**Background**
A rental firm hires out disinfection machines to towns, farms and transport depots. Its crews now walk through their own fog with knapsack units. The firm wants a tracked fogging robot that is driven by radio and carries its own liquid. Operators change daily, and the machines get knocked, overfilled and driven over kerbs.

**Goals**
- Rated for 12 kg of liquid, with at least 8 litres a fill.
- Output adjustable from 10 to 40 litres an hour.
- Fog aimed in any direction, and from level to at least 25 degrees upward.
- At least 2 km/h on the flat. It turns on the spot, and climbs and holds on a 25 degree ramp.
- Passes over obstacles 70 mm high between its tracks.
- 1.5 hours of mixed driving and fogging on one charge.
- The operator stands up to 100 m away. On a press of the stop button, or within 1 second of losing radio, the drives and the fogging shut off.
- A worn track can be changed at the depot with hand tools.

**Constraints**
- Passes a clear door opening of 900 mm. At most 1,700 mm long, and 900 mm high with the fogger level, to suit the firm's vans.
- At most 200 kg without liquid, for the vans' tail lifts.
- 48 V supply, to match the firm's other machines, with a power rating of 1,300 W.
- Works outdoors in rain and in its own disinfectant mist.
- Hot surfaces are guarded against a casual touch.
- 100 machines a year. Works cost below EUR 8,000 each, with little money tied up in tooling. Processes and suppliers are open.

# The design

## What the ramp and the doorway demand

I budget 150 kg dry. A tally by piece gives 166 kg, so with liquid I calculate with 180 kg, or 1,766 N.

- **Ramp:** 1,766 × sin 25° = 746 N, plus 80 N of rolling drag. That is 413 N a track.
- **Turning on the spot:** at a friction of 0.7, 0.7 × 1,766 × 0.645 / 4 / 0.67 = 298 N a track.
- **Crossing a crest:** one wheel station a side may carry half the robot, 883 N. Fully up, the rear damper then takes 883 × 130 / 67 = 1.7 kN on spring and end stop, which its maker must confirm.

## From fog to floor

**1. Petrol makes the fog.** Heating 40 litres an hour by 80 K takes 3.7 kW, and the supply gives 1.3 kW. An electric thermal fogger is therefore out. A pulse jet burns petrol and has no moving parts but its inlet diaphragms. Two small engines lie side by side.

**2. The robot is the turntable.** A powered turntable would add a drive and height. Skid steering already points the barrel anywhere, so only elevation needs a joint.

**3. Tank behind, fogger ahead.** The fogger is about 1,180 mm long. A tank in front would stand in the fog, and one on top would take the height past 1,000 mm. With the tank at the rear and the barrel over the nose, the robot is 1,455 mm long and about 760 mm high.

**4. A 464 mm hull between 130 mm tracks.** Over the side plates this makes 800 mm, which leaves 50 mm a side in the doorway. Both sprockets share one axis, so each drive has half the hull's inside width, 227 mm. A motor of 135 mm, a brake of 32 mm and an in-line gearbox of about 90 mm need 257 mm. Right-angle gearboxes turn the motors along the hull.

**5. Drive torque.** Twelve teeth at 50 mm pitch give a pitch radius of 95.5 mm.

| Case, per sprocket | Needed | Available |
|---|---|---|
| 25 degree ramp | 39 N m | 65 N m rated (1.9 × 40 × 0.86), 130 peak |
| Turning on the spot | 28 N m and drag | 65 N m |
| Holding on the ramp | 36 N m | 80 N m (2 N m brake × 40) |

At 75 rpm the robot does 2.7 km/h. The track's pull stays off the gearbox: the 42CrMo4 shaft runs in two 6205 bearings in its own aluminium housing. At peak torque the outer one carries 1,361 × 97.5 / 49 = 2.7 kN plus its share of the track's tension, against a static rating of about 7.8 kN.

**6. Sprung arms.** Rigid axles would put the whole side on one wheel at each sill. Eight arms on coil-over dampers let the wheels rise 29 mm, and 41 mm at the rear. Fitted springs give 112, 163, 234 and 234 N from rear to front. Both sides together carry 1,486 N, or 151 kg, and the wheels and tracks carry themselves. The rear arm reaches 110 mm instead of 70. A 70 mm arm would swing its wheel back so far that a 29 mm rise asks for about 9 mm more track.

**7. Wheels that come off by hand.** Wheels run in pairs astride the track's guide lugs. Their bearings' inner rings stand still, so they can be a slip fit behind a circlip. Take off the side plate and the outer wheels, and the track slides off sideways with its sprocket and carrier roller.

**8. Tank pressure from the engine.** A pump would need wetted parts that resist disinfectant, and another supply. A check valve lets the left engine's pulses press on the tank at 0.2 bar. Two 2 mm jets pass about 88 litres an hour at that pressure (6.3 m/s × 3.14 mm² × 0.62 each), which leaves room for losses in hoses and valve and for the lift to a raised barrel. A flat 300 mm tank face with a 6 mm wall would bulge about 11 mm. A waist splits it into two 140 mm lobes, which bulge 1 to 1.5 mm.

**9. Heat has room to grow.** The engine is stainless 304, fixed at its rear. To the injectors it grows about 882 × 18.5e-6 × 600 = 9.8 mm. The injectors therefore move in slots with 11 mm of forward room, and one resonance tube slides in the spider that centres the pair. A cooling tube and a perforated guard surround them. A guard that stopped just past the injectors would leave 170 mm of the cooling tube bare with hot gas inside, so it runs on to the muzzle, where a ring joins the two. From there the cooling tube, if 200 K warmer than its guard, grows back past the injectors by 197 × 17e-6 × 200 = 0.7 mm. That leaves the slots about 0.5 mm on assumed temperatures, so they must be lengthened unless hot measurements show more room. The injectors' outer ends would still stick out. A perforated cover of 1 mm stainless sheet hangs round them on four screws, with 21 mm free ahead of them for their 10 mm of travel.

**10. Elevation by hand.** The barrel hangs in a steel fork, and the ends of its arc slots stop it at 0 and 30 degrees. Disc springs at the pivots hold it while the clamp screws are slack. The weight pulls with about 12 N m, 3 of them from the guard's last 170 mm, its ring and the injectors' cover. Two springs a side would give an estimated 14 N m of friction, which leaves too little over. Three a side give 21 N m, still to be tested.

**11. Stop circuit.** The stop button breaks the 12 V line to contactor, brakes and valves. The spring-applied brakes then close, and so do the petrol and solution valves. The controller does the same after half a second without radio. Pressure sensors shut off both liquids if an engine goes out.

## Making 100 a year without costly tools

The cost aim rules out castings and a moulded shell.

- **Hull, deck, side plates, arms, fork, basket, injector cover:** laser-cut sheet and plate, folded where needed. Tabs, pins and bolts locate welded hull pieces.
- **Posts, axles, hubs, shafts, wheels:** turned, with milling where needed.
- **Tank:** rotomoulded HDPE, since a simple mould suits this volume. Necks and ports are turned and spin-welded on.
- **Tyres:** moulded natural rubber.
- **Engine:** stainless tube, turned cones and bent resonance tubes, TIG-welded.
- **Guards:** cut flat, rolled and seam-welded.
- **Bought:** tracks, dampers, bearings, motors, gearboxes, brakes, battery, drivers, carburettors, valves, petrol tank, vent membrane.

## Leads and hoses

Power runs from the battery through an 80 A fuse and a contactor to both drivers. The fogger's leads meet in one sealed plug on the deck. A loop under it lets the deck be lifted aside. Liquid hoses stay outside the hull.

## Assembly and service

1. Weld and coat the hull.
2. Fit tensioners, posts, the vents' membrane, electronics and drives.
3. Fit the inner wheels and arms. Slide on each track with its sprocket and roller, then fit outer wheels and side plates.
4. Fit the battery, then close the deck on its gasket.
5. Screw the mount plate to the deck's rubber buffers and the fork to the plate, and hang the bench-built fogger in it. Then screw down the basket, set the tank in it and fasten its hook over it.
6. Test brakes, radio loss and leaks. Tension the tracks again from the rear.

## Check against the brief

- **Liquid:** met; about 10 litres brimful, and 12 kg weigh 118 N on a basket rated for 200 N.
- **Output, 10 to 40 litres an hour:** to be tested; the jets have margin.
- **Aim:** met, 0 to 30 degrees and any heading.
- **Speed:** met, 2.7 km/h.
- **Ramp and turning:** met on torque and braking. Grip on wet ramps is to be tested.
- **70 mm obstacles:** met; 120 mm at ride height, about 79 mm with every arm fully up.
- **1.5 hours:** to be tested. The 1,440 Wh pack allows a mean of 960 W; at the full 1,300 W it lasts 1.1 hours. Petrol use is also unmeasured.
- **48 V, 1,300 W:** met only as a nominal rating, two 600 W motors and about 100 W of controls. With the motors' losses the draw at full load is 1,200 / 0.85 + 100 = 1,512 W, a miss. The drivers must cap the total at 1,300 W, and the draw is to be tested.
- **Radio at 100 m:** to be tested. The aerial sits on the nose and the hull shades it toward the rear, where an operator often stands; if the range falls short there, it must move above the deck.
- **Shut-off:** half a second is set; to be tested. The button sits on the hull, out of reach at 100 m. The transmitter isn't in the model yet and needs a stop of its own.
- **Track change:** met by layout.
- **Door and van:** met; 800 mm wide, 1,455 mm long, about 760 mm high.
- **Mass:** met by estimate, 150 to 166 kg; to be weighed.
- **Rain and mist:** to be tested. The posts, sprocket hubs and some other steel parts outside the hull are only blackened and need a coating against rust. The firm must name its disinfectants, since some attack the brass valves and pipes. The vents are slots under the rear slope. Open, they would let mist drift in, so a breathable membrane that stops droplets is glued behind them. It is acrylic on nylon fleece, since glue doesn't hold on PTFE. A jet could tear it off, so the hull must not be hosed there. It costs little cooling: even at 0.5 m/s and 20 K, half of the slots' 1,300 mm² would carry off only 8 W. At a mean of 860 W the drives give off about 230 W, taking 0.85 for the motors and 0.86 for the gearboxes. Nearly all of that leaves through the hull's sheet; how warm the hull gets in 1.5 hours is to be tested.
- **Guarding:** missed at the muzzle's end, elsewhere met by layout. The guard covers the barrel to the muzzle, and the injectors' cover leaves a gap of about 11 mm beside it, too narrow for most fingers. Only the muzzle's opening stays free for the fog. But the ring joins the guard to the cooling tube, reckoned 200 K warmer, and bare metal burns at a touch from about 65 °C. That end needs an outer guard that stands off the hot metal and reaches past the cooling tube's bare rim. The guard's surface temperature is to be tested, above all there.
- **Cost:** not costed; a priced parts list is due before release. Sheet construction, the rotomoulded tank and bought drives serve it.

One point stays open: there is no hatch. Reaching the battery means undoing 23 deck screws and lifting the deck aside with what it carries. That is too heavy to lift safely by hand, so the fogger and the emptied tank must come off first, which takes longer. The firm is still to be asked whether it needs a hatch.

design.py (build123d, millimetres) builds the pieces and their assembly, and ends with product, the parts list, where each made piece names the folder of its shop programs. Its other words: bodies: what moves as one, the first standing still; joins: how the copies of a body hold; joints: a tree, each at 0 in the pose drawn; stops: copies that meet at the end of a range; loops: pins that close a linkage; couples: gears, screws, belts and cables; rolls: how it runs on the floor; springs: their two ends; cables: drawn only; order: each copy with the way it comes from, and how far; show: about six seconds of the product at work; along: threaded on before the wire is fixed; carries: the load of its use; yearly: how many are made in a year; spec: the ratings, loads, sizes and flows of such a product; drives: what moves each axis; tools: tool points with their payload. Part 1 of 4:

FILE: design.py
"""Tracked fogging robot: a skid-steered 48 V chassis that carries a twin-tube pulse-jet fogger and its tank."""
import math

from build123d import *


# ---------------------------------------------------------------- sizes (x to the right, y forward from the rear road wheel, z up)
CLEAR = {3: 3.4, 4: 4.5, 5: 5.5, 6: 6.6, 8: 9, 10: 11}  # clearance holes
PITCH = {3: 0.5, 4: 0.7, 5: 0.8, 6: 1, 8: 1.25, 10: 1.5}  # coarse threads
CLINCH = {4: (5.4, 7.9, 2), 6: (8.7, 11, 4)}  # self-clinching nuts: shank, body, height
WASHER_M6, WASHER_M8 = (6.4, 12, 1.6), (8.4, 16, 1.6)  # ISO 7089
SLIP = 0.2  # play of a pilot in a laser-cut hole
PRESS = 0.02  # interference of bearing seats, bushes and keys
GASKET_T, SQUEEZE = 2, 0.4  # of flat rubber seals
EDGE_BREAK = 0.3  # cut edges that a hand meets are tumbled, chamfered or brushed

# Hull
HULL_X, HULL_TOP, HULL_KNEE, HULL_FLOOR = 232, 398, 252, 120
HULL_LINE = [(12, HULL_TOP), (-10, HULL_KNEE), (75, HULL_FLOOR), (775, HULL_FLOOR), (860, HULL_KNEE), (838, HULL_TOP)]
WALL, SKIN, SKIN_R = 5, 3, 4
INSIDE_X, FLOOR_Z, HULL_MID = HULL_X - WALL, HULL_FLOOR + SKIN, 425
RIM_LENGTH, RIM_OPENING = 819.8, (400, 766)
VENTS, VENT_PITCH, VENT_SLOT, VENT_SLANT, VENT_DOWN = 8, 11, (42, 4), 65, 70
MEMBRANE = (120, 60, 0.5)  # glued behind the vents
METER_DOWN, METER_SIZE, METER_CUT, METER_SCREWS = 80, (98, 104), (72, 78), (84, 90)
KEY_AT, START_AT, STOP_AT = (-165, 61), (82, 58), (82, 95)  # across the rear wall, and down it
SOCKET_AT, AERIAL_AT = (-90, 70), (90, 70)  # on the nose
PANEL_HOLE = {22: 22.3, 16: 16.2}  # panel holes of IEC 60947-5-1 switches and of GX16 sockets
DECK_T, DECK_LENGTH, DECK_EDGE, DECK_LIP, DECK_LIP_ANGLE = 2, 832, 234, 15, 35
FOAM_T = 2.5  # the deck is screwed down on washers in its foam gasket; both are bonded to the rim
DECK_UNDER = HULL_TOP + WASHER_M6[2]
DECK_Z = DECK_UNDER + DECK_T
DECK_PITCH = 97.5
DECK_SCREWS = [*[(s * 218, 80 + k * DECK_PITCH) for s in (-1, 1) for k in range(8)], *[(k * DECK_PITCH, 820) for k in range(-2, 3)], *[(k * DECK_PITCH, 30) for k in (-2, 2)]]
RIB, RIB_WALL, RIB_LENGTH, RIB_Y = 20, 3, 390, (355, 550)
DECK_SOCKET_AT, SOCKET_COLLAR, SOCKET_NOSE, DECK_PLUG_H = (-160, 225), 3, (20, 12), 40  # the fogger's plug

# Track, 130 x 50 x 45 links
TRACK_X, TRACK_W, BAND, TREAD, CORD, LINK, LINKS = 335, 130, 15, 10, 7.5, 50, 45
TREAD_BLOCK = [(11, -16), (33, -16), (40, -9), (64, -9), (64, 16), (36, 16), (29, 10), (11, 10)]
GUIDE_X, GUIDE_W, GUIDE_H, TRACK_WINDOW = 16, 10, 20, (20, 24)

# Wheels
WHEEL_R, WHEEL_W, WHEEL_GAP, RIM_R, DISH_R, DISH, BACK_DISH = 60, 34, 23, 54, 48, 8, 4  # the outer wheels clear the side plates by 3 mm
WHEEL_Z = WHEEL_R + BAND + TREAD
WHEEL_Y = (0, 255, 455, 645)
HUB_BEARING, BEARING_AT = (20, 42, 16), 7  # 3004, and its place from the wheel's back
CAP_R, CAP_T, CAP_RECESS, CAP_SCREW_R, CAP_TAP = 38, 6, 3, 26, 12
AXLE_D, AXLE_TIP, CLIP_T, CLIP_SLOT = 25, 3.5, 1.2, 1.3  # DIN 471 grooves
CLIP_GROOVE = {10: 9.6, 20: 19, 25: 23.9}
AXLE_SEAT = HUB_BEARING[0] - PRESS  # g6: the inner rings stand still, and slide on by hand
COLLAR_UP, COLLAR_TO = 1.5, 7  # of the collars that the arm is welded against
SEAT_FROM = WHEEL_GAP + BEARING_AT
SEAT_TO = SEAT_FROM + HUB_BEARING[2]
IDLER, SPROCKET = (78, 285), (757, 282)  # here a new track is taut: its cords run 45 x 50 = 2250 mm
CARRIER_Y, CARRIER_R, CARRIER_L, CARRIER_WAIST = 485, 36, 100, 15

# Suspension
ARM_T, ARM_REACH, ARM_DROP = 8, 70, 80
PIVOT_Z, PIVOT_D, PIVOT_TUBE_D, PIVOT_L = WHEEL_Z + ARM_DROP, 20, 32, 116.6
BUSH_OD, BUSH_L, BUSH_FLANGE, BUSH_LIP = 23, 16.5, 30, 1.5
ARM_EYE, ARM_DAMPER_ANGLE = (60, -32), 93  # from the pivot: toward the wheel, and up
CRANK_REACH, CRANK_EYE, CRANK_DAMPER_ANGLE = 110, (25, 62), 178  # the rear wheel rises without stretching the track
STATIONS = [(WHEEL_Y[0], -1, True), (WHEEL_Y[1], -1, False), (WHEEL_Y[2], -1, False), (WHEEL_Y[3], 1, False)]  # wheel, trailing or leading, bell crank
DAMPER_L, DAMPER_BUMP, DAMPER_DROOP, EYE_W, EYE_D, CLEVIS_W = 135, 22, 5, 14, 12, 20
SPRING_SIZES = {"Spring": (4.5, 33.5, 7, 80), "Front spring": (5.2, 35, 6, 78)}  # wire, outside, working coils and free length: 24.5 and 47 N/mm
SPRING_FITTED, SPRING_SEAT, RING_H = 72, 25, 6
SPIGOT_D, SPIGOT_L, POST_D, POST_END, POST_TAP, END_TAP = 16, 4.5, 22, 395, 23, 15
POST_BASE_D, POST_BASE_L, DOUBLER_D = 32, 25, 70
PIVOT_FOOT, DAMPER_FOOT = 2 * TRACK_X - POST_END - HULL_X, TRACK_X - HULL_X - EYE_W / 2 - SLIP  # from the hull to the shoulders of the posts
CARRIER_FOOT = TRACK_X - HULL_X - CARRIER_L / 2 - SLIP
DAMPER_SLEEVE, IDLER_SLEEVE = (EYE_D + SLIP, POST_D - 2, POST_END - TRACK_X - EYE_W / 2 - SLIP), (HUB_BEARING[0] + SLIP, AXLE_D, 2 * SEAT_FROM)  # bore, diameter, length
SIDE_PLATE_T = 5
SIDE_PLATE = [(50, 152, 10), (742, 152, 20), (828, 290, 30), (780, 326, 40), (205, 303, 8), (178, 216, 45), (50, 216, 15)]
WASHER_D, WASHER_T, SINK_D = 34, 5, 13.4

# Track tensioner
CARRIAGE_ENDS, CARRIAGE_H, CARRIAGE_T, CARRIAGE_SLOT_Z = (-26, 142), 68, 10, 20
CARRIAGE_BOLTS = (80, 104)  # ahead of the idler: a socket reaches them between its wheels and the side plate
NUT_PLATE_T, NUT_PLATE_EDGE = 8, 14
TENSION_BACK, TENSION_FORE, TENSION_X = 24, 12, 20  # the travel takes up 16 mm of stretch, and gives 7 mm of slack for fitting
IDLER_BOSS, IDLER_SEAT = (36, 34), TRACK_X - HULL_X + SEAT_TO  # diameter and end of the boss that the screw runs in; the circlip's place
LUG_Y, LUG_T, LUG_H, LUG_TAB = 4, 10, 32, 16

# Drive
TEETH, SPROCKET_R, TOOTH_H, SPROCKET_T, SPROCKET_PCD = 12, 88, 8, 15, 60
SHAFT_D, DRIVE_BEARING, SEAL = 25, (25, 52, 15), (35, 52, 7)
INNER_BEARING_AT, OUTER_BEARING_AT = -2, 47  # from the hull's side
HOUSING_L, HOUSING_D, HOUSING_PILOT, HOUSING_FLANGE, HOUSING_FLANGE_T, HOUSING_PCD = 72, 66, 62, 104, 10, 85
HUB_L, HUB_D, HUB_FLANGE, HUB_FLANGE_T = 45, 44, 76, 10
HUB_AT = TRACK_X - HULL_X - SPROCKET_T / 2 - HUB_FLANGE_T
KEY_W, KEY_H, KEY_L, KEY_DEPTH, KEY_TOP = 8, 7, 40, 4, 15.8  # DIN 6885 A
GEAR_BOX, GEAR_W, GEAR_FACE, GEAR_NOSE, RATIO = 100, 92, 60, 115, 40
GEAR_AT = -WALL - GEAR_FACE
SHAFT_FROM, SHAFT_TO = GEAR_AT - 40, HUB_AT + HUB_L - 0.5
SEAT_END = OUTER_BEARING_AT + DRIVE_BEARING[2]
JOURNAL_FROM = SEAT_END + 5
KEYS_AT = (GEAR_AT, HUB_AT + HUB_L / 2)
MOTOR_SIDE, MOTOR_L, MOTOR_PILOT, MOTOR_PCD, MOTOR_SHAFT = 80, 135, 70, 90, 19  # 80 mm servo flange
BRAKE_D, BRAKE_L, BRAKE_PCD = 76, 32, 66
TAIL_D, TAIL_L, TAIL_FLAT, TAIL_PLAY = 10, 17, 4, 0.03  # the motor's tail shaft: the brake's hub slides onto its flat by hand
BRAKE_HUB_L, BRAKE_FLOAT, TAIL_CLIP_T, TAIL_CLIP_SLOT = 14, 0.3, 1, 1.1  # the disc floats under a DIN 471 circlip, so it runs free when released
TAIL_CLIP_AT = BRAKE_HUB_L + BRAKE_FLOAT

# Battery and electronics
BATTERY, BATTERY_Y, TRAY_T, TRAY_H = (300, 200, 160), 225, 2, 30
PAD_T, PAD_FITTED, PAD_W = 5, 3.5, 20  # the strap presses the pack into the foam
BATTERY_SOCKETS, BATTERY_SOCKET_Z = {"charge": -110, "plus": -60, "minus": 60}, 130
BATTERY_Z = FLOOR_Z + TRAY_T + PAD_FITTED
BOSS_D, BOSS_H, STRAP_W, STRAP_T, STRAP_SCREW_X = 16, 15, 50, 3, 178
STRAP_H = BATTERY_Z + BATTERY[2] - FLOOR_Z - BOSS_H
CHASSIS_PLATE, CHASSIS_T, CHASSIS_Y, CHASSIS_BOSSES = (390, 300), 5, 595, (360, 274)
CHASSIS_Z = FLOOR_Z + BOSS_H + CHASSIS_T
EAR_T = 3
UNITS = {  # case, and the places of its screws
    "Motor driver": ((95, 140, 45), [(x, y) for x in (-30, 30) for y in (-76, 76)]),
    "Contactor": ((44, 44, 60), [(-29, 0), (29, 0)]),
    "Fuse holder": ((50, 24, 24), [(-32, 0), (32, 0)]),
    "Converter": ((64, 58, 30), [(-39, 0), (39, 0)]),
    "Receiver": ((26, 44, 14), [(0, -29), (0, 29)]),
}
UNITS_AT = [("Motor driver", -142, 25), ("Motor driver", 142, 25), ("Contactor", 45, -108), ("Fuse holder", -45, -120), ("Converter", -35, 108), ("Receiver", 55, 105)]
BOARD, BOARD_T, BOARD_STAND, BOARD_HOLE_D = (120, 90), 1.6, 8, 3.2
BOARD_HOLES = [(x, y) for x in (-55, 0, 55) for y in (-40, 40)]
BOARD_PLUGS = {"supply": (-40, 35), "stop": (-52, 14), "receiver": (30, 38), "left": (-16, 38), "right": (53, 15), "start": (53, -8),
               "left brake": (-40, -35), "fogger": (-15, -35), "contactor": (14, -35), "right brake": (36, -35), "engines": (13.5, 38)}

# Tank, basket and hook
TANK, TANK_WALL, TANK_Y, TANK_TOP, LOBE_R, TANK_EDGE_R, TANK_FOOT_R = (300, 142), 6, 24, 720, 36, 18, 10
WAIST, WAIST_R, WAIST_DRAFT = (14, 44), 6, 3  # width and thickness of what joins the lobes
NECKS, NECK_HOLE, NECK_THREAD, NECK_PITCH, NECK_H = [(-83, 0), (83, 0)], 44, 50, 2, 25
TANK_CAP_D, TANK_CAP_H, TANK_CAP_UP, FLUTES, FLUTE_D, FLUTE_DEPTH, FLUTE_L = 58, 22, 8, 18, 6, 1, 15
CAP_FLOOR, CAP_RELIEF = NECK_H - TANK_CAP_UP + GASKET_T - SQUEEZE, (NECK_THREAD + 0.6, 5)
NECK_COLLAR, NECK_RELIEF, NECK_BORE = 3, NECK_THREAD - 3, 36
PORTS, PORT_D, DIP_D, DIP_WALL, DIP_L = [(-48, 38), (48, 38)], 10, 6, 0.5, 308
PORT_HOLE, PORT_L, PORT_FLANGE = 20, 20, 24
ELBOW_HEX, ELBOW_STUD, ELBOW_UP, ELBOW_BARB = 17, 20, NECK_COLLAR + GASKET_T - SQUEEZE, (16, 10)  # the barb by its length and height
BASKET, BASKET_T, BASKET_H, BASKET_WING = (308, 150), 1.5, 44, 72
BASKET_SLOT, BASKET_PITCH, BASKET_ROWS = (24, 4.5), 37, [(11, 5), (20, 4), (29, 4), (38, 3)]  # each row's height, and its slots in a side wall
BASE_T, BASE_PLATE, BASE_Y = 3, (364, 164), 94
BASKET_Z = DECK_Z + BASE_T
TANK_H = TANK_TOP - BASKET_Z - BASKET_T
BASKET_SCREWS = [(x, y) for x in (-170, 170) for y in (60, 162)]
HOOK_X, HOOK_T, HOOK_TIP, HOOK_TOP, HOOK_REAR, HOOK_FRONT = 33, 3, 643, 742, (-66, -49), (103, 125)
HOOK_SPAN, HOOK_ROD, HOOK_ROD_Z, HOOK_RUNG, HOOK_LID = 2 * HOOK_X - HOOK_T, 5, 672, 16, 125
HOOK_UNDER, HOOK_LID_Z, TANK_PAD = TANK_TOP + 5, HOOK_TOP - 6, (60, 60, 20)  # a foam pad takes up the 3 mm by which the tank's height strays
HOOK_FOOT, HOOK_FOOT_T, HOOK_SCREWS = (84, 50), 6, [(-16, 140), (16, 140)]

# Fogger mount
TRUNNION, ELEVATION, ELEVATION_MAX = (462, 567), 1, 30
BUFFER_D, BUFFER_H, BUFFER_STUD, BUFFER_GRID = 25, 10, 15, (236, 136)
MOUNT_PLATE, MOUNT_T, FORK_BOLTS = (264, 164), 6, (130, 90)
FORK_Z = DECK_Z + BUFFER_H + MOUNT_T
FORK_T, FORK_FOOT, FORK_HEAD_R, CLAMP_R = 4, 136, 18, (20, 38)
DISC_SPRING, DISC_CONE_FREE, DISC_TRAVEL, DISCS = (8.2, 16, 0.9), 0.35, 0.25, 3  # DIN 2093 A, nested under each pivot screw: 3 kN, 10.5 N m of friction a side

# Fogger: y from the rear of its guard, z from its axis
FOGGER_BACK, FOGGER_UP = 177, 75  # from the trunnion
GUARD_T, GUARD_R, GUARD_L, CHAMBER_X = 1, 56, 370, 46
BARREL_X, BARREL_R, BARREL_END, COOLER_R, COOLER_FROM, MUZZLE = 13, 29, 1085, 21, 340, 1085
SEAM, PERFORATION, PERFORATION_ROW, PERFORATION_ARC = 0.2, (11, 5), 14, 17  # the slots have square ends
REAR_PLATE_T, FRONT_PLATE_T, NOSE_T, TIE_Z, TIE_D = 6, 5, 12, 42, 10
TIE_L = GUARD_L - FRONT_PLATE_T - REAR_PLATE_T
CHAMBER_D, CHAMBER_WALL, CHAMBER_L, CONE_L, CONE_RIM = 70, 1.5, 65, 48, 8
PIPE_D, PIPE_WALL, PIPE_X, PIPE_BEND, PIPE_R, PIPE_LEAD, PIPE_END, PIPE_SOCKET = 20, 1, 12.5, 25, 60, 40, 950, 6
INLET_HEX, INLET_L, INLET_BORE, INLET_PILOT, INLET_SCREW_X, MIXER_L = 50, 24, 31, (26, 10), 22.5, 52
INLET_PORTS = {"plug": (90, 10), "tapping": (210, 6), "sensor": (270, 6)}  # flat and thread; the plug's is M10 x 1
MIXER_FROM = INLET_PILOT[1] - PIPE_SOCKET
CHAMBER_FROM = MIXER_FROM + MIXER_L - PIPE_SOCKET + CONE_L
PIPE_FROM = CHAMBER_FROM + CHAMBER_L + CONE_L - PIPE_SOCKET
PIPE_SLANT = (CHAMBER_X - PIPE_X - 2 * PIPE_R * (1 - math.cos(math.radians(PIPE_BEND)))) / math.sin(math.radians(PIPE_BEND))
PIPE_TAIL = PIPE_END - PIPE_FROM - PIPE_LEAD - 2 * PIPE_R * math.sin(math.radians(PIPE_BEND)) - PIPE_SLANT * math.cos(math.radians(PIPE_BEND))
SPIDER_Y, SPIDER_T, SPIDER_PLAY = 925, 3, 0.6
CARB_D, CARB_L, CARB_THROAT, CARB_AIR, CARB_COCK = 54, 37, 18, (21, 46), (31, -58)  # the roots of its barbs for starting air and petrol
CLEANER, CLEANER_LOW, CLEANER_ARCH, CLEANER_WALL = (76, 30, 92), -38, 30, 2
PLUG_L, SENSOR_L, CHECK_BARB = 36, 24, 30  # from the flats to the plug's top, the sensor's end and the check valve's barb
VALVE_T, DIAPHRAGM_D, DIAPHRAGM_T, VALVE_LIFT, STOP_T, VALVE_PORT_R = 2, 26, 0.5, 1.5, 1.5, 9
O_RING, O_RING_GROOVE = (34, 1.5), (2, 1.15)  # at both ends of the carburettor
O_RING_R, VALVE_AT = sum(O_RING) / 2, INLET_L + CARB_L
LANCE_Y, LANCE_LEAN, LANCE_BOSS, LANCE_SEAT = 882, 30, (10, 10), 17.5  # both injectors come from below, leaning to the left
LANCE_D, LANCE_L, LANCE_THREAD, LANCE_SHANK, LANCE_HEX, LANCE_HEAD, LANCE_TAIL, LANCE_BORE, JET_D, JET_L = 6, 14, (-2, -10), (8, 21), 10, 27, 37, 3, 2, 20
LANCE_SLOT, LANCE_GROWTH = (11, 20), 10  # the hot tubes carry the injectors forward in the shroud
COVER, COVER_AT, COVER_TAB, LANCE_PIPE = (69, 56, 58), (-18.5, -68), 13, 16  # round the injectors' ends: size, middle and floor, screw tabs; from an injector's tail to its pipe's bend
COVER_SCREWS = [(x, LANCE_Y + s * (COVER[1] + COVER_TAB) / 2) for x in (-7, 7) for s in (-1, 1)]
FRAME_T, FRAME_X, FRAME_L, FRAME_Z, FRAME_LIP, FRAME_TAB_TOP = 3, 90, 290, -142, 24, -82
FRAME_TABS, FRAME_SCREWS, FUEL_SCREW_Z = [(6, 46), (223, 281)], [(-24, -46), (24, -46)], -104
FUEL_TOP, FUEL_OUTLET, FUEL_AIR, HEAT_MAT = -68, (62, -100), (273, -78), (136, 258, 3)
FILLER_Y, FILLER_D, FILLER_NOTCH = sum(FRAME_TABS[1]) / 2, 26, 8  # at the front, the end that rises with the barrel
BLOCK_W, BLOCK_EDGE, BLOCK_TAB = 32, 12, 42
SADDLE_T, SADDLE_W, SADDLE_X, SADDLE_TOP, SADDLE_EAR, BAND_T, BAND_SCREW_X = 3, 48, CHAMBER_X + GUARD_R, -47, 133, 2, 123
FORK_X, BLOCK_T = SADDLE_X + SADDLE_T, SADDLE_X - FRAME_X
PUMP_AT, PUMP_D, PUMP_FROM, PUMP_L, PUMP_STROKE, PUMP_BRACKET_Y = (-75, 97), 32, 72, 312, 200, (120, 320)
PUMP_ELBOW_STUD, PUMP_ELBOW_BARB = (8, 6), (14, 6)  # M8; how far behind the pump and below it the barb starts
BRACKET_T, BRACKET_W, BRACKET_SCREW_X, BRACKET_EYE_Z = 3, 34, (-36, -20), 72
REAR_UNITS, REAR_UNIT_Z, REAR_UNIT_EAR = [("Petrol valve", -58), ("Igniter", 0), ("Solution valve", 54)], -96, 30
VALVE_BARB_PITCH, VALVE_BARB = 14, (-35, -12)
BIG_HOSE, SMALL_HOSE, BARB_L = (5, 8), (3, 5), 12  # bore and outside: to the tank; for petrol and starting air
BLOWER_Z, BLOWER_EAR, BLOWER_END, BLOWER_OUT = -92, 55, 46, 22
METERING_AT, METERING_BORE_Z, METERING_BRANCH_Z, METERING_SCREWS = (-66, 475, -11), 21, 7, (-10, 10)  # the middle of the valve's foot
SHELF_OUT, SHELF_SIDE = 20, 11  # from there to the end and to the heel of its bracket
SHELF_L = METERING_AT[1] + SHELF_OUT - GUARD_L

UP = (Align.CENTER, Align.CENTER, Align.MIN)
DOWN = (Align.CENTER, Align.CENTER, Align.MAX)


# ---------------------------------------------------------------- sketches and layout that several pieces share
def polar(r, degrees, centre=(0, 0)):
    return centre[0] + r * math.cos(math.radians(degrees)), centre[1] + r * math.sin(math.radians(degrees))


def grid(size, centre=(0, 0)):
    """The four corners of a rectangle."""
    return [(centre[0] + a * size[0] / 2, centre[1] + b * size[1] / 2) for a in (-1, 1) for b in (-1, 1)]


def circle_of(r, count, start=45):
    return [polar(r, start + k * 360 / count) for k in range(count)]


def outline(plane, points):
    """A polygon; a third number rounds that corner."""
    with BuildSketch(plane) as shape:
        Polygon(*[p[:2] for p in points], align=None)
        for x, y, r in (p for p in points if len(p) > 2):
            fillet(shape.vertices().sort_by_distance((x, y, 0))[0], r)
    return shape.sketch


def half_section(*points):
    """The (radius, z) section of a turned piece; a third number chamfers that corner."""
    corners = []
    for k, p in enumerate(points):
        sides = [points[k - 1], points[(k + 1) % len(points)]] if len(p) > 2 else []
        corners += [tuple(p[i] + (q[i] - p[i]) * p[2] / math.dist(p[:2], q[:2]) for i in (0, 1)) for q in sides] or [p]
    return outline(Plane.XZ, corners)


def folded(plane, line, t, r):
    """The section of a bent sheet that lies to the left of the line, with inside radius r."""
    ways = [(Vector(*b) - Vector(*a)).normalized() for a, b in zip(line, line[1:])]
    near, far = [], []
    for p, a, b in zip(line, [ways[0], *ways], [*ways, ways[-1]]):
        shift, turn = Vector(-a.Y - b.Y, a.X + b.X) * (t / (1 + a.dot(b))), a.cross(b).Z
        radii = ((), ()) if abs(turn) < 1e-6 else ((r + t,), (r,)) if turn > 0 else ((r,), (r + t,))
        near.append((*p, *radii[0]))
        far.append((p[0] + shift.X, p[1] + shift.Y, *radii[1]))
    return outline(plane, near + far[::-1])


def channel(plane, half, bottom, top, t, r):
    """The section of a U, by its outside."""
    return folded(plane, [(-half, top), (-half, bottom), (half, bottom), (half, top)], t, r)


def lobes(plane, *circles):
    """The outline of a belt drawn counter-clockwise round circles (x, y, radius)."""
    normals = tangents(circles)
    with BuildSketch(plane) as shape:
        with BuildLine():
            for k, (c, n) in enumerate(zip(circles, [*circles[1:], circles[0]])):
                sweep = (normals[k] - normals[k - 1]) % 360
                ThreePointArc(*[polar(c[2], normals[k] - f * sweep, c) for f in (1, 0.5, 0)])
                Line(polar(c[2], normals[k], c), polar(n[2], normals[k], n))
        make_face()
    return shape.sketch


def tangents(circles):
    """The outward direction of the belt's run from each circle to the next."""
    return [math.degrees(math.atan2(b[1] - a[1], b[0] - a[0]) - math.acos((a[2] - b[2]) / math.dist(a[:2], b[:2]))) for a, b in zip(circles, [*circles[1:], circles[0]])]


def track_circles(out=0):
    """The wheels that shape the track, grown by out."""
    return [(*SPROCKET, SPROCKET_R + out), (*IDLER, WHEEL_R + out), (WHEEL_Y[0], WHEEL_Z, WHEEL_R + out), (WHEEL_Y[-1], WHEEL_Z, WHEEL_R + out)]


def track_frame(link):
    """The track's inner face, so many links on from the sprocket's foremost tooth: x across, z outward."""
    circles = track_circles(CORD)
    normals = tangents(circles)
    arcs = [math.radians((normals[k] - normals[k - 1]) % 360) * c[2] for k, c in enumerate(circles)]
    runs = [math.dist(polar(a[2], n, a), polar(b[2], n, b)) for a, b, n in zip(circles, [*circles[1:], circles[0]], normals)]
    left = (link * LINK + math.radians(-normals[-1] % 360) * circles[0][2]) % (sum(arcs) + sum(runs))
    for k, c in enumerate(circles):
        if left <= arcs[k] + runs[k]:
            angle = normals[k - 1] + math.degrees(min(left, arcs[k]) / c[2])
            at = polar(max(left - arcs[k], 0), angle + 90, polar(c[2] - CORD, angle, c))
            return Plane((0, *at), x_dir=(1, 0, 0), z_dir=(0, *polar(1, angle))).location
        left -= arcs[k] + runs[k]


def on_hull(k, across, down):
    """A place on the outside of the hull's plate k, so far down from its upper edge: y up the plate, z outward."""
    top, low = sorted(HULL_LINE[k:k + 2], key=lambda p: -p[1])
    up, side = (Vector(0, *top) - Vector(0, *low)).normalized(), Vector(1 if k < 2 else -1, 0, 0)
    return Plane(Vector(across, *top) - up * down, x_dir=side, z_dir=side.cross(up))


def station(y, way, crank):
    """Of one road wheel: its arm's pivot, the damper's lower and upper eye, and the arm's swing in degrees."""
    reach, eye, angle = (CRANK_REACH, CRANK_EYE, CRANK_DAMPER_ANGLE) if crank else (ARM_REACH, ARM_EYE, ARM_DAMPER_ANGLE)
    top, pivot = polar(DAMPER_L, angle, eye), (y - way * reach, PIVOT_Z)
    a, b = math.hypot(*eye), math.hypot(*top)
    spread = [math.degrees(math.acos((a * a + b * b - c * c) / (2 * a * b))) for c in (DAMPER_L, DAMPER_L + DAMPER_DROOP, DAMPER_L - DAMPER_BUMP)]
    return pivot, *[(pivot[0] + way * u, pivot[1] + v) for u, v in (eye, top)], [round(spread[0] - s, 2) for s in spread[1:]]


PIVOTS = [station(*s)[0] for s in STATIONS]
ANCHORS = [station(*s)[2] for s in STATIONS]
TOP_RUN = math.radians(tangents(track_circles())[0])
CARRIER = (CARRIER_Y, IDLER[1] + (WHEEL_R - CARRIER_R - (CARRIER_Y - IDLER[0]) * math.cos(TOP_RUN)) / math.sin(TOP_RUN))
CARRIAGE_HOLES = [(IDLER[0] + y, IDLER[1] + s * CARRIAGE_SLOT_Z) for y in CARRIAGE_BOLTS for s in (-1, 1)]
CHASSIS_HOLES = [(x + a, y + b) for name, x, y in UNITS_AT for a, b in UNITS[name][1]]
BLOWER_HOLES = [(s * BLOWER_EAR, BLOWER_Z) for s in (-1, 1)]
CLAMP_Z = [-FOGGER_UP - r for r in (0, *CLAMP_R)]
INLET_SCREWS = [(-INLET_SCREW_X, 0), (INLET_SCREW_X, 0)]
REAR_UNIT_HOLES = [(x, REAR_UNIT_Z + s * REAR_UNIT_EAR) for _, x in REAR_UNITS for s in (-1, 1)]


def discs(plane, d, places):
    with BuildSketch(plane) as shape:
        with Locations(*places):
            Circle(d / 2)
    return shape.sketch


def oval(plane, half, r):
    """The section of the fogger's tubes: two half circles, half to each side."""
    with BuildSketch(plane) as shape:
        SlotCenterToCenter(2 * half, 2 * r)
    return shape.sketch


def across(y):
    """The plane square to the barrel at y; its normal points to the rear."""
    return Plane.XZ.offset(-y)


def on_flank(x, y, angle, r):
    """A place at r from an axis along y, so many degrees round from the top: z points outward."""
    return Pos(x, y) * Rot(0, math.copysign(angle, x), 0) * Pos(0, 0, r)


def on_lance(side, r):
    """A place on the axis of that side's injector, at r from the middle of its resonance tube."""
    return Pos(side * PIPE_X, LANCE_Y) * Rot(0, 180 + LANCE_LEAN, 0) * Pos(0, 0, r)


def on_flat(port):
    """The middle of a flat of the inlet neck: z points outward, y along the neck."""
    way = Vector(*polar(1, INLET_PORTS[port][0]))
    return Plane(way * INLET_HEX / 2 + (0, 0, INLET_L / 2), x_dir=(-way.Y, way.X, 0), z_dir=way)


def o_ring_groove(plane):
    with BuildSketch(plane) as shape:
        Circle(O_RING_R + O_RING_GROOVE[0] / 2)
        Circle(O_RING_R - O_RING_GROOVE[0] / 2, mode=Mode.SUBTRACT)
    return shape.sketch


def tapped(d, depth, at, way, pitch=None):
    """A blind tapped hole and the tapping drill's hole beyond it."""
    pitch = pitch or PITCH[d]
    r, floor = (d - pitch) / 2, depth + 3 * pitch
    with BuildPart() as hole:
        revolve(half_section((0, 0), (d / 2, 0), (d / 2, depth), (r, depth), (r, floor), (0, floor + 0.6 * r)), Axis.Z)
    return Plane(at, z_dir=way).location * hole.part


# ---------------------------------------------------------------- hull
def make_belly():
    with BuildPart() as belly:
        extrude(folded(Plane.YZ, HULL_LINE, SKIN, SKIN_R), INSIDE_X, both=True)
        for plate, at, size in ((0, KEY_AT, 22), (0, STOP_AT, 22), (0, START_AT, 16), (4, SOCKET_AT, 16), (4, AERIAL_AT, 16)):
            extrude(discs(on_hull(plate, *at), PANEL_HOLE[size], [(0, 0)]), -SKIN, mode=Mode.SUBTRACT)
        with BuildSketch(on_hull(0, 0, METER_DOWN)):
            RectangleRounded(*METER_CUT, 2)
            with Locations(*grid(METER_SCREWS)):
                Circle(CLEAR[4] / 2)
        extrude(amount=-SKIN, mode=Mode.SUBTRACT)
        with BuildSketch(on_hull(1, 0, VENT_DOWN)):
            with GridLocations(VENT_PITCH, 0, VENTS, 1):
                SlotOverall(*VENT_SLOT, rotation=180 - VENT_SLANT)
        extrude(amount=-SKIN, mode=Mode.SUBTRACT)
    return belly.part


def make_side_wall():
    """It carries every locating hole of one side's running gear."""
    with BuildPart() as wall:
        extrude(outline(Plane.YZ, [HULL_LINE[0], *[(*p, SKIN + SKIN_R) for p in HULL_LINE[1:-1]], HULL_LINE[-1]]), WALL)
        with BuildSketch(Plane.YZ):
            with Locations(*PIVOTS, *ANCHORS, CARRIER):
                Circle((SPIGOT_D + SLIP) / 2)
            with Locations(SPROCKET):
                Circle((HOUSING_PILOT + SLIP) / 2)
                with Locations(*circle_of(HOUSING_PCD / 2, 4)):
                    Circle(CLEAR[8] / 2)
            with Locations(*CARRIAGE_HOLES):
                Circle(CLEAR[8] / 2)
            with Locations((LUG_Y + LUG_T / 2, IDLER[1])):
                Rectangle(LUG_T + SLIP, LUG_TAB + SLIP)
        extrude(amount=WALL, mode=Mode.SUBTRACT)
    return wall.part


def make_nut_plate():
    """Welded inside the side wall, it takes the tensioner's four bolts and backs the two rear damper posts."""
    low, high, _, fore = CARRIAGE_HOLES
    with BuildPart() as plate:
        extrude(lobes(Plane.YZ, (*low, NUT_PLATE_EDGE), *[(*p, DOUBLER_D / 2) for p in ANCHORS[:2]], (*fore, NUT_PLATE_EDGE), (*high, NUT_PLATE_EDGE)), NUT_PLATE_T)
        for d, places in ((8, CARRIAGE_HOLES), (CLEAR[10], ANCHORS[:2])):  # M8
            extrude(discs(Plane.YZ, d, places), NUT_PLATE_T, mode=Mode.SUBTRACT)
    return plate.part


def make_doubler():
    """Welded all round inside the side wall, behind a front damper post."""
    return make_ring(CLEAR[10], DOUBLER_D, WALL)


def make_rim():
    with BuildPart() as rim:
        with BuildSketch():
            with Locations((0, HULL_MID)):
                Rectangle(2 * INSIDE_X, RIM_LENGTH)
                RectangleRounded(*RIM_OPENING, 10, mode=Mode.SUBTRACT)
            with Locations(*DECK_SCREWS):
                Circle(2.5, mode=Mode.SUBTRACT)  # M5
        extrude(amount=-WALL)
    return rim.part


def make_deck_gasket():
    with BuildPart() as gasket:
        with BuildSketch():
            with Locations((0, HULL_MID)):
                RectangleRounded(2 * HULL_X - 2, RIM_LENGTH, 3)
                RectangleRounded(*RIM_OPENING, 10, mode=Mode.SUBTRACT)
            with Locations(*DECK_SCREWS):
                Circle(WASHER_M6[1] / 2 + SLIP, mode=Mode.SUBTRACT)
        extrude(amount=FOAM_T)
    return gasket.part


def make_deck():
    lip = polar(DECK_LIP, -DECK_LIP_ANGLE, (DECK_EDGE, 0))
    with BuildPart() as deck:
        extrude(folded(across(HULL_MID), [(-lip[0], lip[1]), (-DECK_EDGE, 0), (DECK_EDGE, 0), lip], DECK_T, DECK_T), DECK_LENGTH / 2, both=True)
        for d, places in ((CLEAR[5], DECK_SCREWS), (CLINCH[6][0], BASKET_SCREWS + HOOK_SCREWS), (CLEAR[6], grid(BUFFER_GRID, (0, TRUNNION[0]))), (PANEL_HOLE[22], [DECK_SOCKET_AT])):
            extrude(discs(Plane.XY, d, places), DECK_T, mode=Mode.SUBTRACT)
    return deck.part


def angle_section():
    return outline(Plane.YZ, [(0, 0), (RIB, 0), (RIB, RIB_WALL), (RIB_WALL, RIB_WALL), (RIB_WALL, RIB), (0, RIB)])


def make_deck_rib():
    with BuildPart() as rib:
        extrude(angle_section(), RIB_LENGTH / 2, both=True)
    return rib.part


def make_floor_boss():
    with BuildPart() as boss:
        revolve(half_section((3, 0), (BOSS_D / 2, 0, 0.5), (BOSS_D / 2, BOSS_H, 0.5), (3, BOSS_H)), Axis.Z)  # M6 right through
    return boss.part


def open_box(size, height, t):
    """Four walls folded up from a floor, with relieved corners."""
    with BuildPart() as box:
        extrude(channel(Plane.XZ, size[0] / 2, 0, height, t, t), size[1] / 2 - 3 * t, both=True)
        extrude(channel(Plane.YZ, size[1] / 2, 0, height, t, t), size[0] / 2 - 3 * t, both=True)
    return box.part


def make_battery_tray():
    with BuildPart() as tray:
        add(open_box((BATTERY[0] + 2 * TRAY_T + 1, BATTERY[1] + 2 * TRAY_T + 1), TRAY_H, TRAY_T))
    return tray.part


def make_battery_pad():
    with BuildPart() as pad:
        with BuildSketch():
            RectangleRounded(BATTERY[0] - 10, BATTERY[1] - 10, 8)
            RectangleRounded(*[size - 10 - 2 * PAD_W for size in BATTERY[:2]], 8, mode=Mode.SUBTRACT)
        extrude(amount=PAD_T)
    return pad.part


def make_battery_strap():
    leg, end = BATTERY[0] / 2 + 6, STRAP_SCREW_X + 12
    with BuildPart() as strap:
        extrude(folded(Plane.XZ, [(-end, 0), (-leg, 0), (-leg, STRAP_H), (leg, STRAP_H), (leg, 0), (end, 0)], STRAP_T, STRAP_T), STRAP_W / 2, both=True)
        extrude(discs(Plane.XY, CLEAR[6], [(-STRAP_SCREW_X, 0), (STRAP_SCREW_X, 0)]), STRAP_T, mode=Mode.SUBTRACT)
    return strap.part


def make_electronics_plate():
    with BuildPart() as plate:
        with BuildSketch():
            RectangleRounded(*CHASSIS_PLATE, 8)
        extrude(amount=-CHASSIS_T)
        for d, places in ((CLEAR[6], grid(CHASSIS_BOSSES)), (4, CHASSIS_HOLES), (3, BOARD_HOLES)):  # M4 and M3
            extrude(discs(Plane.XY, d, places), -CHASSIS_T, mode=Mode.SUBTRACT)
    return plate.part


def make_control_board():
    with BuildPart() as board:
        with BuildSketch():
            Rectangle(*BOARD)
            with Locations(*BOARD_HOLES):
                Circle(BOARD_HOLE_D / 2, mode=Mode.SUBTRACT)
        extrude(amount=BOARD_T)
    return board.part


# ---------------------------------------------------------------- running gear
def post(shank, shoulder, journal, end):
    """A post that stands out from the hull's side on a wide base: M10 in its spigot, M6 in its end."""
    base = POST_BASE_D / 2
    taper = [(base, POST_BASE_L), (shank / 2, POST_BASE_L + POST_BASE_D - shank)] if shank < POST_BASE_D else []
    with BuildPart() as body:
        revolve(half_section((0, -SPIGOT_L), (SPIGOT_D / 2, -SPIGOT_L, 0.5), (SPIGOT_D / 2, 0), (base, 0, 0.5), *taper, (shank / 2, shoulder, 0.5), (journal / 2, shoulder), (journal / 2, end, 0.8), (0, end)), Axis.Z)
        add(tapped(10, POST_TAP, (0, 0, -SPIGOT_L), (0, 0, 1)), mode=Mode.SUBTRACT)
        add(tapped(6, END_TAP, (0, 0, end), (0, 0, -1)), mode=Mode.SUBTRACT)
    return body.part


def make_pivot_post():
    return post(POST_BASE_D, PIVOT_FOOT, PIVOT_D - 0.1, POST_END - HULL_X)


def make_damper_post():
    return post(POST_D, DAMPER_FOOT, EYE_D - 0.06, POST_END - HULL_X)


def make_carrier_post():
    return post(POST_BASE_D, CARRIER_FOOT, PIVOT_D - 0.2, CARRIER_FOOT + CARRIER_L + 2 * SLIP)


def sleeve(bore, d, length):
    with BuildPart() as body:
        revolve(half_section((bore / 2, 0, 0.3), (d / 2, 0, 0.3), (d / 2, length, 0.3), (bore / 2, length, 0.3)), Axis.Z)
    return body.part


def make_damper_sleeve():
    return sleeve(*DAMPER_SLEEVE)


def make_idler_sleeve():
    return sleeve(*IDLER_SLEEVE)


def arm_plate(reach, eye, root):
    """From the pivot to the wheel's axle, with a lug for the damper's eye; root is the share of the way at which the lug leaves."""
    wheel = (reach, -ARM_DROP)
    with BuildPart() as arm:
        extrude(lobes(Plane.XY, (0, 0, 24), (*wheel, 21)), ARM_T / 2, both=True)
        extrude(lobes(Plane.XY, (root * reach, -root * ARM_DROP, 18), (*eye, 12)), ARM_T / 2, both=True)
        fillet([e for e in arm.edges().filter_by(Axis.Z) if e.is_interior], 4)
        for d, at in ((PIVOT_TUBE_D + SLIP, (0, 0)), (AXLE_D + SLIP, wheel), (8 + SLIP, eye)):
            extrude(discs(Plane.XY, d, [at]), ARM_T, both=True, mode=Mode.SUBTRACT)
    return arm.part


def make_swing_arm():
    return arm_plate(ARM_REACH, ARM_EYE, 0.7)


def make_bell_crank():
    return arm_plate(CRANK_REACH, CRANK_EYE, 0.1)


def make_pivot_tube():
    r, seat, end, stop = PIVOT_TUBE_D / 2, (BUSH_OD - PRESS) / 2, PIVOT_L / 2, ARM_T / 2
    with BuildPart() as tube:
        revolve(half_section((seat, -end, 0.5), (r, -end, 0.5), (r, stop), (r + COLLAR_UP, stop), (r + COLLAR_UP, COLLAR_TO), (r, COLLAR_TO), (r, end, 0.5), (seat, end, 0.5),
                             (seat, end - BUSH_L), (seat - 0.5, end - BUSH_L), (seat - 0.5, BUSH_L - end), (seat, BUSH_L - end)), Axis.Z)
    return tube.part


def axle_end(at):
    """A wheel's bearing seat up to its circlip at at, and the tip beyond."""
    r, groove = AXLE_SEAT / 2, CLIP_GROOVE[HUB_BEARING[0]] / 2
    return [(r, at), (groove, at), (groove, at + CLIP_SLOT), (r, at + CLIP_SLOT), (r, at + AXLE_TIP, 0.5), (0, at + AXLE_TIP)]


def make_wheel_axle():
    r, stop = AXLE_D / 2, ARM_T / 2
    end = [(r, SEAT_FROM, 0.5), (AXLE_SEAT / 2, SEAT_FROM), *axle_end(SEAT_TO)]
    with BuildPart() as axle:
        revolve(half_section(*[(p[0], -p[1], *p[2:]) for p in end[::-1]], (r, stop), (r + COLLAR_UP, stop), (r + COLLAR_UP, COLLAR_TO), (r, COLLAR_TO), *end), Axis.Z)
    return axle.part


def make_wheel():
    """Its back lies on z = 0."""
    seat, face = (HUB_BEARING[1] - PRESS) / 2, WHEEL_W - DISH
    with BuildPart() as wheel:
        revolve(half_section((seat - 3, BACK_DISH, 0.5), (DISH_R - 3, BACK_DISH), (DISH_R, 0), (RIM_R, 0), (RIM_R, WHEEL_W), (DISH_R + 2, WHEEL_W), (DISH_R - 3, face), (seat, face, 0.5), (seat, BEARING_AT), (seat - 3, BEARING_AT)), Axis.Z)
        add([tapped(4, CAP_TAP, (*p, face), (0, 0, -1)) for p in circle_of(CAP_SCREW_R, 4)], mode=Mode.SUBTRACT)
    return wheel.part


def make_tyre():
    with BuildPart() as tyre:
        revolve(half_section((RIM_R, 0), (WHEEL_R, 0, 2), (WHEEL_R, WHEEL_W, 2), (RIM_R, WHEEL_W)), Axis.Z)
    return tyre.part


def hub_cap(bore):
    """Its spigot presses the bearing's outer ring against the wheel's shoulder."""
    r, down = HUB_BEARING[1] / 2 - 0.05, BEARING_AT + HUB_BEARING[2] + DISH - WHEEL_W
    with BuildPart() as cap:
        revolve(half_section((bore / 2, CAP_RECESS), (r - 3, CAP_RECESS), (r - 3, down), (r, down, 0.5), (r, 0), (CAP_R, 0), (CAP_R, CAP_T, 2), (bore / 2, CAP_T)), Axis.Z)
        extrude(discs(Plane.XY, CLEAR[4], circle_of(CAP_SCREW_R, 4)), CAP_T, mode=Mode.SUBTRACT)
    return cap.part


def make_hub_cap():
    return hub_cap(0)


def make_open_hub_cap():
    return hub_cap(AXLE_D + 1)


def coil_spring(name):
    wire, outside, *_ = SPRING_SIZES[name]
    return plain_tube(outside, wire, SPRING_FITTED)


def make_spring():
    return coil_spring("Spring")


def make_front_spring():
    """The two front stations carry the motors, and the pitch of a stop."""
    return coil_spring("Front spring")


def make_carrier_roller():
    end, gap, bore = CARRIER_L / 2, WHEEL_GAP, PIVOT_D / 2
    with BuildPart() as roller:
        revolve(half_section((bore, -end, 0.5), (CARRIER_R, -end, 2), (CARRIER_R, -gap), (CARRIER_WAIST, -gap), (CARRIER_WAIST, gap), (CARRIER_R, gap), (CARRIER_R, end, 2), (bore, end, 0.5)), Axis.Z)
    return roller.part


def make_end_washer():
    with BuildPart() as washer:
        Cylinder(WASHER_D / 2, WASHER_T, align=UP)
        with Locations((0, 0, WASHER_T)):
            CounterSinkHole(CLEAR[6] / 2, SINK_D / 2, counter_sink_angle=90)
    return washer.part


def make_right_side_plate():
    with BuildPart() as plate:
        extrude(outline(Plane.YZ, SIDE_PLATE), SIDE_PLATE_T)
        with Locations(*[Plane((SIDE_PLATE_T, *p), z_dir=(1, 0, 0)).location for p in PIVOTS + ANCHORS]):  # flush black screws
            CounterSinkHole(CLEAR[6] / 2, SINK_D / 2, counter_sink_angle=90)
    return plate.part


def make_left_side_plate():
    with BuildPart() as plate:
        add(mirror(make_right_side_plate(), Plane.YZ, mode=Mode.PRIVATE))
    return plate.part


def make_idler_carriage():
    fore, back = CARRIAGE_BOLTS[1] + TENSION_BACK, CARRIAGE_BOLTS[0] - TENSION_FORE
    with BuildPart() as carriage:
        with BuildSketch():
            with Locations((sum(CARRIAGE_ENDS) / 2, 0)):
                RectangleRounded(CARRIAGE_ENDS[1] - CARRIAGE_ENDS[0], CARRIAGE_H, 8)
            Circle((AXLE_D + SLIP) / 2, mode=Mode.SUBTRACT)
            with Locations(*[((fore + back) / 2, s * CARRIAGE_SLOT_Z) for s in (-1, 1)]):
                SlotOverall(fore - back + 8, 8 + 2 * SLIP, mode=Mode.SUBTRACT)
        extrude(amount=CARRIAGE_T)
    return carriage.part


def make_idler_axle():
    r, middle = AXLE_D / 2, TRACK_X - HULL_X
    with BuildPart() as axle:
        revolve(half_section((0, 2), (r, 2, 0.5), (r, CARRIAGE_T), (IDLER_BOSS[0] / 2, CARRIAGE_T), (IDLER_BOSS[0] / 2, IDLER_BOSS[1], 1), (r, IDLER_BOSS[1]), (r, middle - SEAT_TO, 0.5), (AXLE_SEAT / 2, middle - SEAT_TO), *axle_end(IDLER_SEAT)), Axis.Z)
        extrude(discs(Plane.YZ, 10, [(0, TENSION_X)]), 20, both=True, mode=Mode.SUBTRACT)  # M10 for the tension screw
    return axle.part


def make_tension_lug():
    h, tab, end = LUG_H / 2, LUG_TAB / 2, TENSION_X + 15
    with BuildPart() as lug:
        extrude(outline(Plane.XY, [(1 - WALL, -tab), (0, -tab), (0, -h), (end, -h, 8), (end, h, 8), (0, h), (0, tab), (1 - WALL, tab)]), LUG_T / 2, both=True)
        extrude(discs(Plane.XY, 10 + SLIP, [(TENSION_X, 0)]), LUG_T, both=True, mode=Mode.SUBTRACT)
    return lug.part


# ---------------------------------------------------------------- drive: z runs outward from the hull's side
def make_bearing_housing():
    seat, step, inner = (DRIVE_BEARING[1] - PRESS) / 2, INNER_BEARING_AT + DRIVE_BEARING[2], 1 - WALL
    with BuildPart() as housing:
        revolve(half_section((seat, inner, 0.5), (HOUSING_PILOT / 2, inner, 0.5), (HOUSING_PILOT / 2, 0), (HOUSING_FLANGE / 2, 0, 0.5), (HOUSING_FLANGE / 2, HOUSING_FLANGE_T, 1), (HOUSING_D / 2, HOUSING_FLANGE_T),
                             (HOUSING_D / 2, HOUSING_L, 1), (seat, HOUSING_L, 0.5), (seat, OUTER_BEARING_AT), (seat - 3, OUTER_BEARING_AT), (seat - 3, step), (seat, step)), Axis.Z)
        extrude(discs(Plane.XY, CLEAR[8], circle_of(HOUSING_PCD / 2, 4)), HOUSING_FLANGE_T, mode=Mode.SUBTRACT)
    return housing.part


def make_drive_shaft():
    r, slip, groove = (SHAFT_D + PRESS / 2) / 2, (SHAFT_D - PRESS) / 2, CLIP_GROOVE[SHAFT_D] / 2
    with BuildPart() as shaft:
        revolve(half_section((0, SHAFT_FROM), (slip, SHAFT_FROM, 1), (slip, INNER_BEARING_AT - CLIP_SLOT), (groove, INNER_BEARING_AT - CLIP_SLOT), (groove, INNER_BEARING_AT), (r, INNER_BEARING_AT), (r, SEAT_END),
                             (r + 3, SEAT_END), (r + 3, SEAT_END + 1), (SEAL[0] / 2, JOURNAL_FROM), (SEAL[0] / 2, HUB_AT, 0.5), (slip, HUB_AT), (slip, SHAFT_TO, 0.8), (0, SHAFT_TO)), Axis.Z)
        with BuildSketch(Plane.YZ.offset(SHAFT_D / 2 - KEY_DEPTH)):
            with Locations(*[(0, z) for z in KEYS_AT]):
                SlotOverall(KEY_L + SLIP, KEY_W - PRESS, rotation=90)
        extrude(amount=KEY_H, mode=Mode.SUBTRACT)
        add(tapped(6, END_TAP, (0, 0, SHAFT_TO), (0, 0, -1)), mode=Mode.SUBTRACT)
    return shaft.part


def make_sprocket_hub():
    r = SHAFT_D / 2
    with BuildPart() as hub:
        revolve(half_section((r, 0, 0.5), (HUB_FLANGE / 2, 0, 0.5), (HUB_FLANGE / 2, HUB_FLANGE_T, 0.5), (HUB_D / 2, HUB_FLANGE_T), (HUB_D / 2, HUB_L, 1), (r, HUB_L, 0.5)), Axis.Z)
        Box(KEY_TOP, KEY_W, HUB_L, align=(Align.MIN, Align.CENTER, Align.MIN), mode=Mode.SUBTRACT)
        extrude(discs(Plane.XY, 8, circle_of(SPROCKET_PCD / 2, 4)), HUB_FLANGE_T, mode=Mode.SUBTRACT)  # M8
    return hub.part


def make_sprocket():
    tip = SPROCKET_R + TOOTH_H
    with BuildPart() as sprocket:
        with BuildSketch():
            Circle(SPROCKET_R)
            with PolarLocations(0, TEETH):
                add(outline(Plane.XY, [(SPROCKET_R - 2, -11), (tip, -8, 3), (tip, 8, 3), (SPROCKET_R - 2, 11)]))
            Circle((HUB_D + SLIP) / 2, mode=Mode.SUBTRACT)
            with PolarLocations(59, TEETH // 2):
                Circle(14, mode=Mode.SUBTRACT)  # lets mud through
        extrude(amount=SPROCKET_T)
        extrude(discs(Plane.XY, CLEAR[8], circle_of(SPROCKET_PCD / 2, 4)), SPROCKET_T, mode=Mode.SUBTRACT)
    return sprocket.part


# ---------------------------------------------------------------- tank, basket and hook
def tank_body(wall=0):
    """Two lobes on a deep waist, whose flanks stiffen the faces against the pressure; with a wall, the room inside."""
    (x, y), (root, deep) = (size / 2 for size in TANK), (size / 2 for size in WAIST)
    quarter = [(x, y, LOBE_R), (root + (y - deep) * math.tan(math.radians(WAIST_DRAFT)), y, LOBE_R), (root, deep, WAIST_R)]
    half = quarter + [(-u, v, r) for u, v, r in quarter[::-1]]
    with BuildPart() as body:
        with BuildSketch(Plane.XY.offset(wall)):
            add(outline(Plane.XY, half + [(-u, -v, r) for u, v, r in half]))
            offset(amount=-wall)
        extrude(amount=TANK_H - 2 * wall)
        fillet(body.edges().group_by(Axis.Z)[-1], TANK_EDGE_R - wall)
        fillet(body.edges().group_by(Axis.Z)[0], TANK_FOOT_R - wall)
    return body.part


def make_tank():
    top = Plane.XY.offset(TANK_H)
    with BuildPart() as tank:
        add(tank_body())
        add(tank_body(TANK_WALL), mode=Mode.SUBTRACT)
        extrude(discs(top, NECK_HOLE, NECKS), -2 * TANK_WALL, mode=Mode.SUBTRACT)
        extrude(discs(top, PORT_HOLE, PORTS), -2 * TANK_WALL, mode=Mode.SUBTRACT)
    return tank.part


def make_tank_neck():
    """Spin-welded into the tank's top."""
    r, pilot, bore = NECK_THREAD / 2, (NECK_HOLE - SLIP) / 2, NECK_BORE / 2
    with BuildPart() as neck:
        revolve(half_section((bore, -TANK_WALL), (pilot, -TANK_WALL, 0.5), (pilot, 0), (r + 2, 0), (r + 2, NECK_COLLAR), (NECK_RELIEF / 2, NECK_COLLAR), (NECK_RELIEF / 2, TANK_CAP_UP), (r, TANK_CAP_UP), (r, NECK_H, 1.5), (bore, NECK_H, 0.5)), Axis.Z)
    return neck.part

def make_tank_port():
    """Spin-welded like the necks; an elbow screws into its M10 thread from outside."""
    r, pilot, low = PORT_D / 2, (PORT_HOLE - SLIP) / 2, NECK_COLLAR - PORT_L
    with BuildPart() as port:
        revolve(half_section((r, low), (pilot, low, 1), (pilot, 0), (PORT_FLANGE / 2, 0), (PORT_FLANGE / 2, NECK_COLLAR, 0.5), (r, NECK_COLLAR)), Axis.Z)
    return port.part


def make_tank_pad():
    with BuildPart() as pad:
        with BuildSketch():
            RectangleRounded(*TANK_PAD[:2], 5)
        extrude(amount=TANK_PAD[2])
    return pad.part


def make_tank_cap():
    r, relief, end = NECK_THREAD / 2, CAP_RELIEF[0] / 2, CAP_FLOOR - CAP_RELIEF[1]
    with BuildPart() as cap:
        revolve(half_section((r, 0), (TANK_CAP_D / 2, 0, 0.5), (TANK_CAP_D / 2, TANK_CAP_H, 2), (0, TANK_CAP_H), (0, CAP_FLOOR), (relief, CAP_FLOOR), (relief, end), (r, end)), Axis.Z)
        extrude(discs(Plane.XY.offset(TANK_CAP_H), FLUTE_D, circle_of(TANK_CAP_D / 2 + FLUTE_D / 2 - FLUTE_DEPTH, FLUTES, 0)), -FLUTE_L, mode=Mode.SUBTRACT)
    return cap.part


def make_cap_seal():
    with BuildPart() as seal:
        Cylinder(NECK_THREAD / 2 + 0.2, GASKET_T, align=UP)
        Cylinder(17, GASKET_T, align=UP, mode=Mode.SUBTRACT)
    return seal.part


def make_elbow_seal():
    return plain_tube(ELBOW_HEX, (ELBOW_HEX - PORT_D) / 2, GASKET_T)


def plain_tube(d, wall, length):
    with BuildPart() as tube:
        Cylinder(d / 2, length, align=UP)
        Cylinder(d / 2 - wall, length, align=UP, mode=Mode.SUBTRACT)
    return tube.part


def make_dip_tube():
    return plain_tube(DIP_D, DIP_WALL, DIP_L)


def make_basket():
    """Four staggered rows of slots run round it; its side walls go on forward as sloping wings."""
    front, low = BASKET[1] / 2, 4 * BASKET_T
    wing = [(0, low), (front + BASKET_WING, low, 1), (front + BASKET_WING, low + 4, 3), (front, BASKET_H, 10), (0, BASKET_H)]
    with BuildPart() as basket:
        add(open_box(BASKET, BASKET_H, BASKET_T))
        with BuildSketch(Plane.XZ):
            for row, (z, _) in enumerate(BASKET_ROWS):
                with Locations((0, z)), GridLocations(BASKET_PITCH, 0, 8 - row % 2, 1):
                    SlotOverall(*BASKET_SLOT)
        extrude(amount=front, both=True, mode=Mode.SUBTRACT)
        for s in (-1, 1):
            side = Plane.YZ.offset(s * BASKET[0] / 2)
            extrude(outline(side, wing), -s * BASKET_T)
            with BuildSketch(side):
                with Locations(*[((k + row % 2 / 2 - 1.5) * BASKET_PITCH, z) for row, (z, count) in enumerate(BASKET_ROWS) for k in range(count)]):
                    SlotOverall(*BASKET_SLOT)
            extrude(amount=-s * BASKET_T, mode=Mode.SUBTRACT)
    return basket.part


def make_basket_base():
    with BuildPart() as base:
        with BuildSketch():
            with Locations((0, BASE_Y)):
                RectangleRounded(*BASE_PLATE, 10)
            with Locations(*BASKET_SCREWS, *HOOK_SCREWS):
                Circle(CLEAR[6] / 2, mode=Mode.SUBTRACT)
        extrude(amount=BASE_T)
    return base.part


def make_hook_side():
    foot = BASKET_Z + HOOK_FOOT_T
    with BuildPart() as side:
        extrude(outline(Plane.YZ, [(HOOK_REAR[0], HOOK_TIP, 6), (HOOK_REAR[1], HOOK_TIP, 6), (HOOK_REAR[1], HOOK_UNDER, 12), (HOOK_FRONT[0], HOOK_UNDER, 8), (HOOK_FRONT[0], foot), (HOOK_FRONT[1], foot),
                                   (HOOK_FRONT[1], HOOK_TOP, 25), (HOOK_REAR[0], HOOK_TOP, 30)]), HOOK_T / 2, both=True)
        with BuildSketch(Plane.YZ):
            with Locations((TANK_Y + 8, HOOK_UNDER + 6.5)), GridLocations(46, 0, 3, 1):
                SlotOverall(32, 5)
        extrude(amount=HOOK_T, both=True, mode=Mode.SUBTRACT)
    return side.part


def make_hook_lid():
    with BuildPart() as lid:
        Box(HOOK_SPAN, HOOK_LID, HOOK_T)
    return lid.part


def make_hook_rung():
    with BuildPart() as rung:
        Box(HOOK_SPAN, HOOK_RUNG, HOOK_T)
    return rung.part


def make_hook_rod():
    with BuildPart() as rod:
        Cylinder(HOOK_ROD / 2, HOOK_SPAN)
    return rod.part


def make_hook_foot():
    with BuildPart() as foot:
        with BuildSketch():
            with Locations((0, HOOK_FRONT[0] - 2 + HOOK_FOOT[1] / 2)):
                RectangleRounded(*HOOK_FOOT, 4)
            with Locations(*HOOK_SCREWS):
                Circle(CLEAR[6] / 2, mode=Mode.SUBTRACT)
        extrude(amount=HOOK_FOOT_T)
    return foot.part


# ---------------------------------------------------------------- fogger mount
def make_mount_plate():
    with BuildPart() as plate:
        with BuildSketch():
            RectangleRounded(*MOUNT_PLATE, 10)
            RectangleRounded(FORK_BOLTS[0] - 30, FORK_BOLTS[1] + 10, 10, mode=Mode.SUBTRACT)
        extrude(amount=-MOUNT_T)
        extrude(discs(Plane.XY, CLEAR[6], grid(BUFFER_GRID)), -MOUNT_T, mode=Mode.SUBTRACT)
        extrude(discs(Plane.XY, 6, grid(FORK_BOLTS)), -MOUNT_T, mode=Mode.SUBTRACT)  # M6
    return plate.part
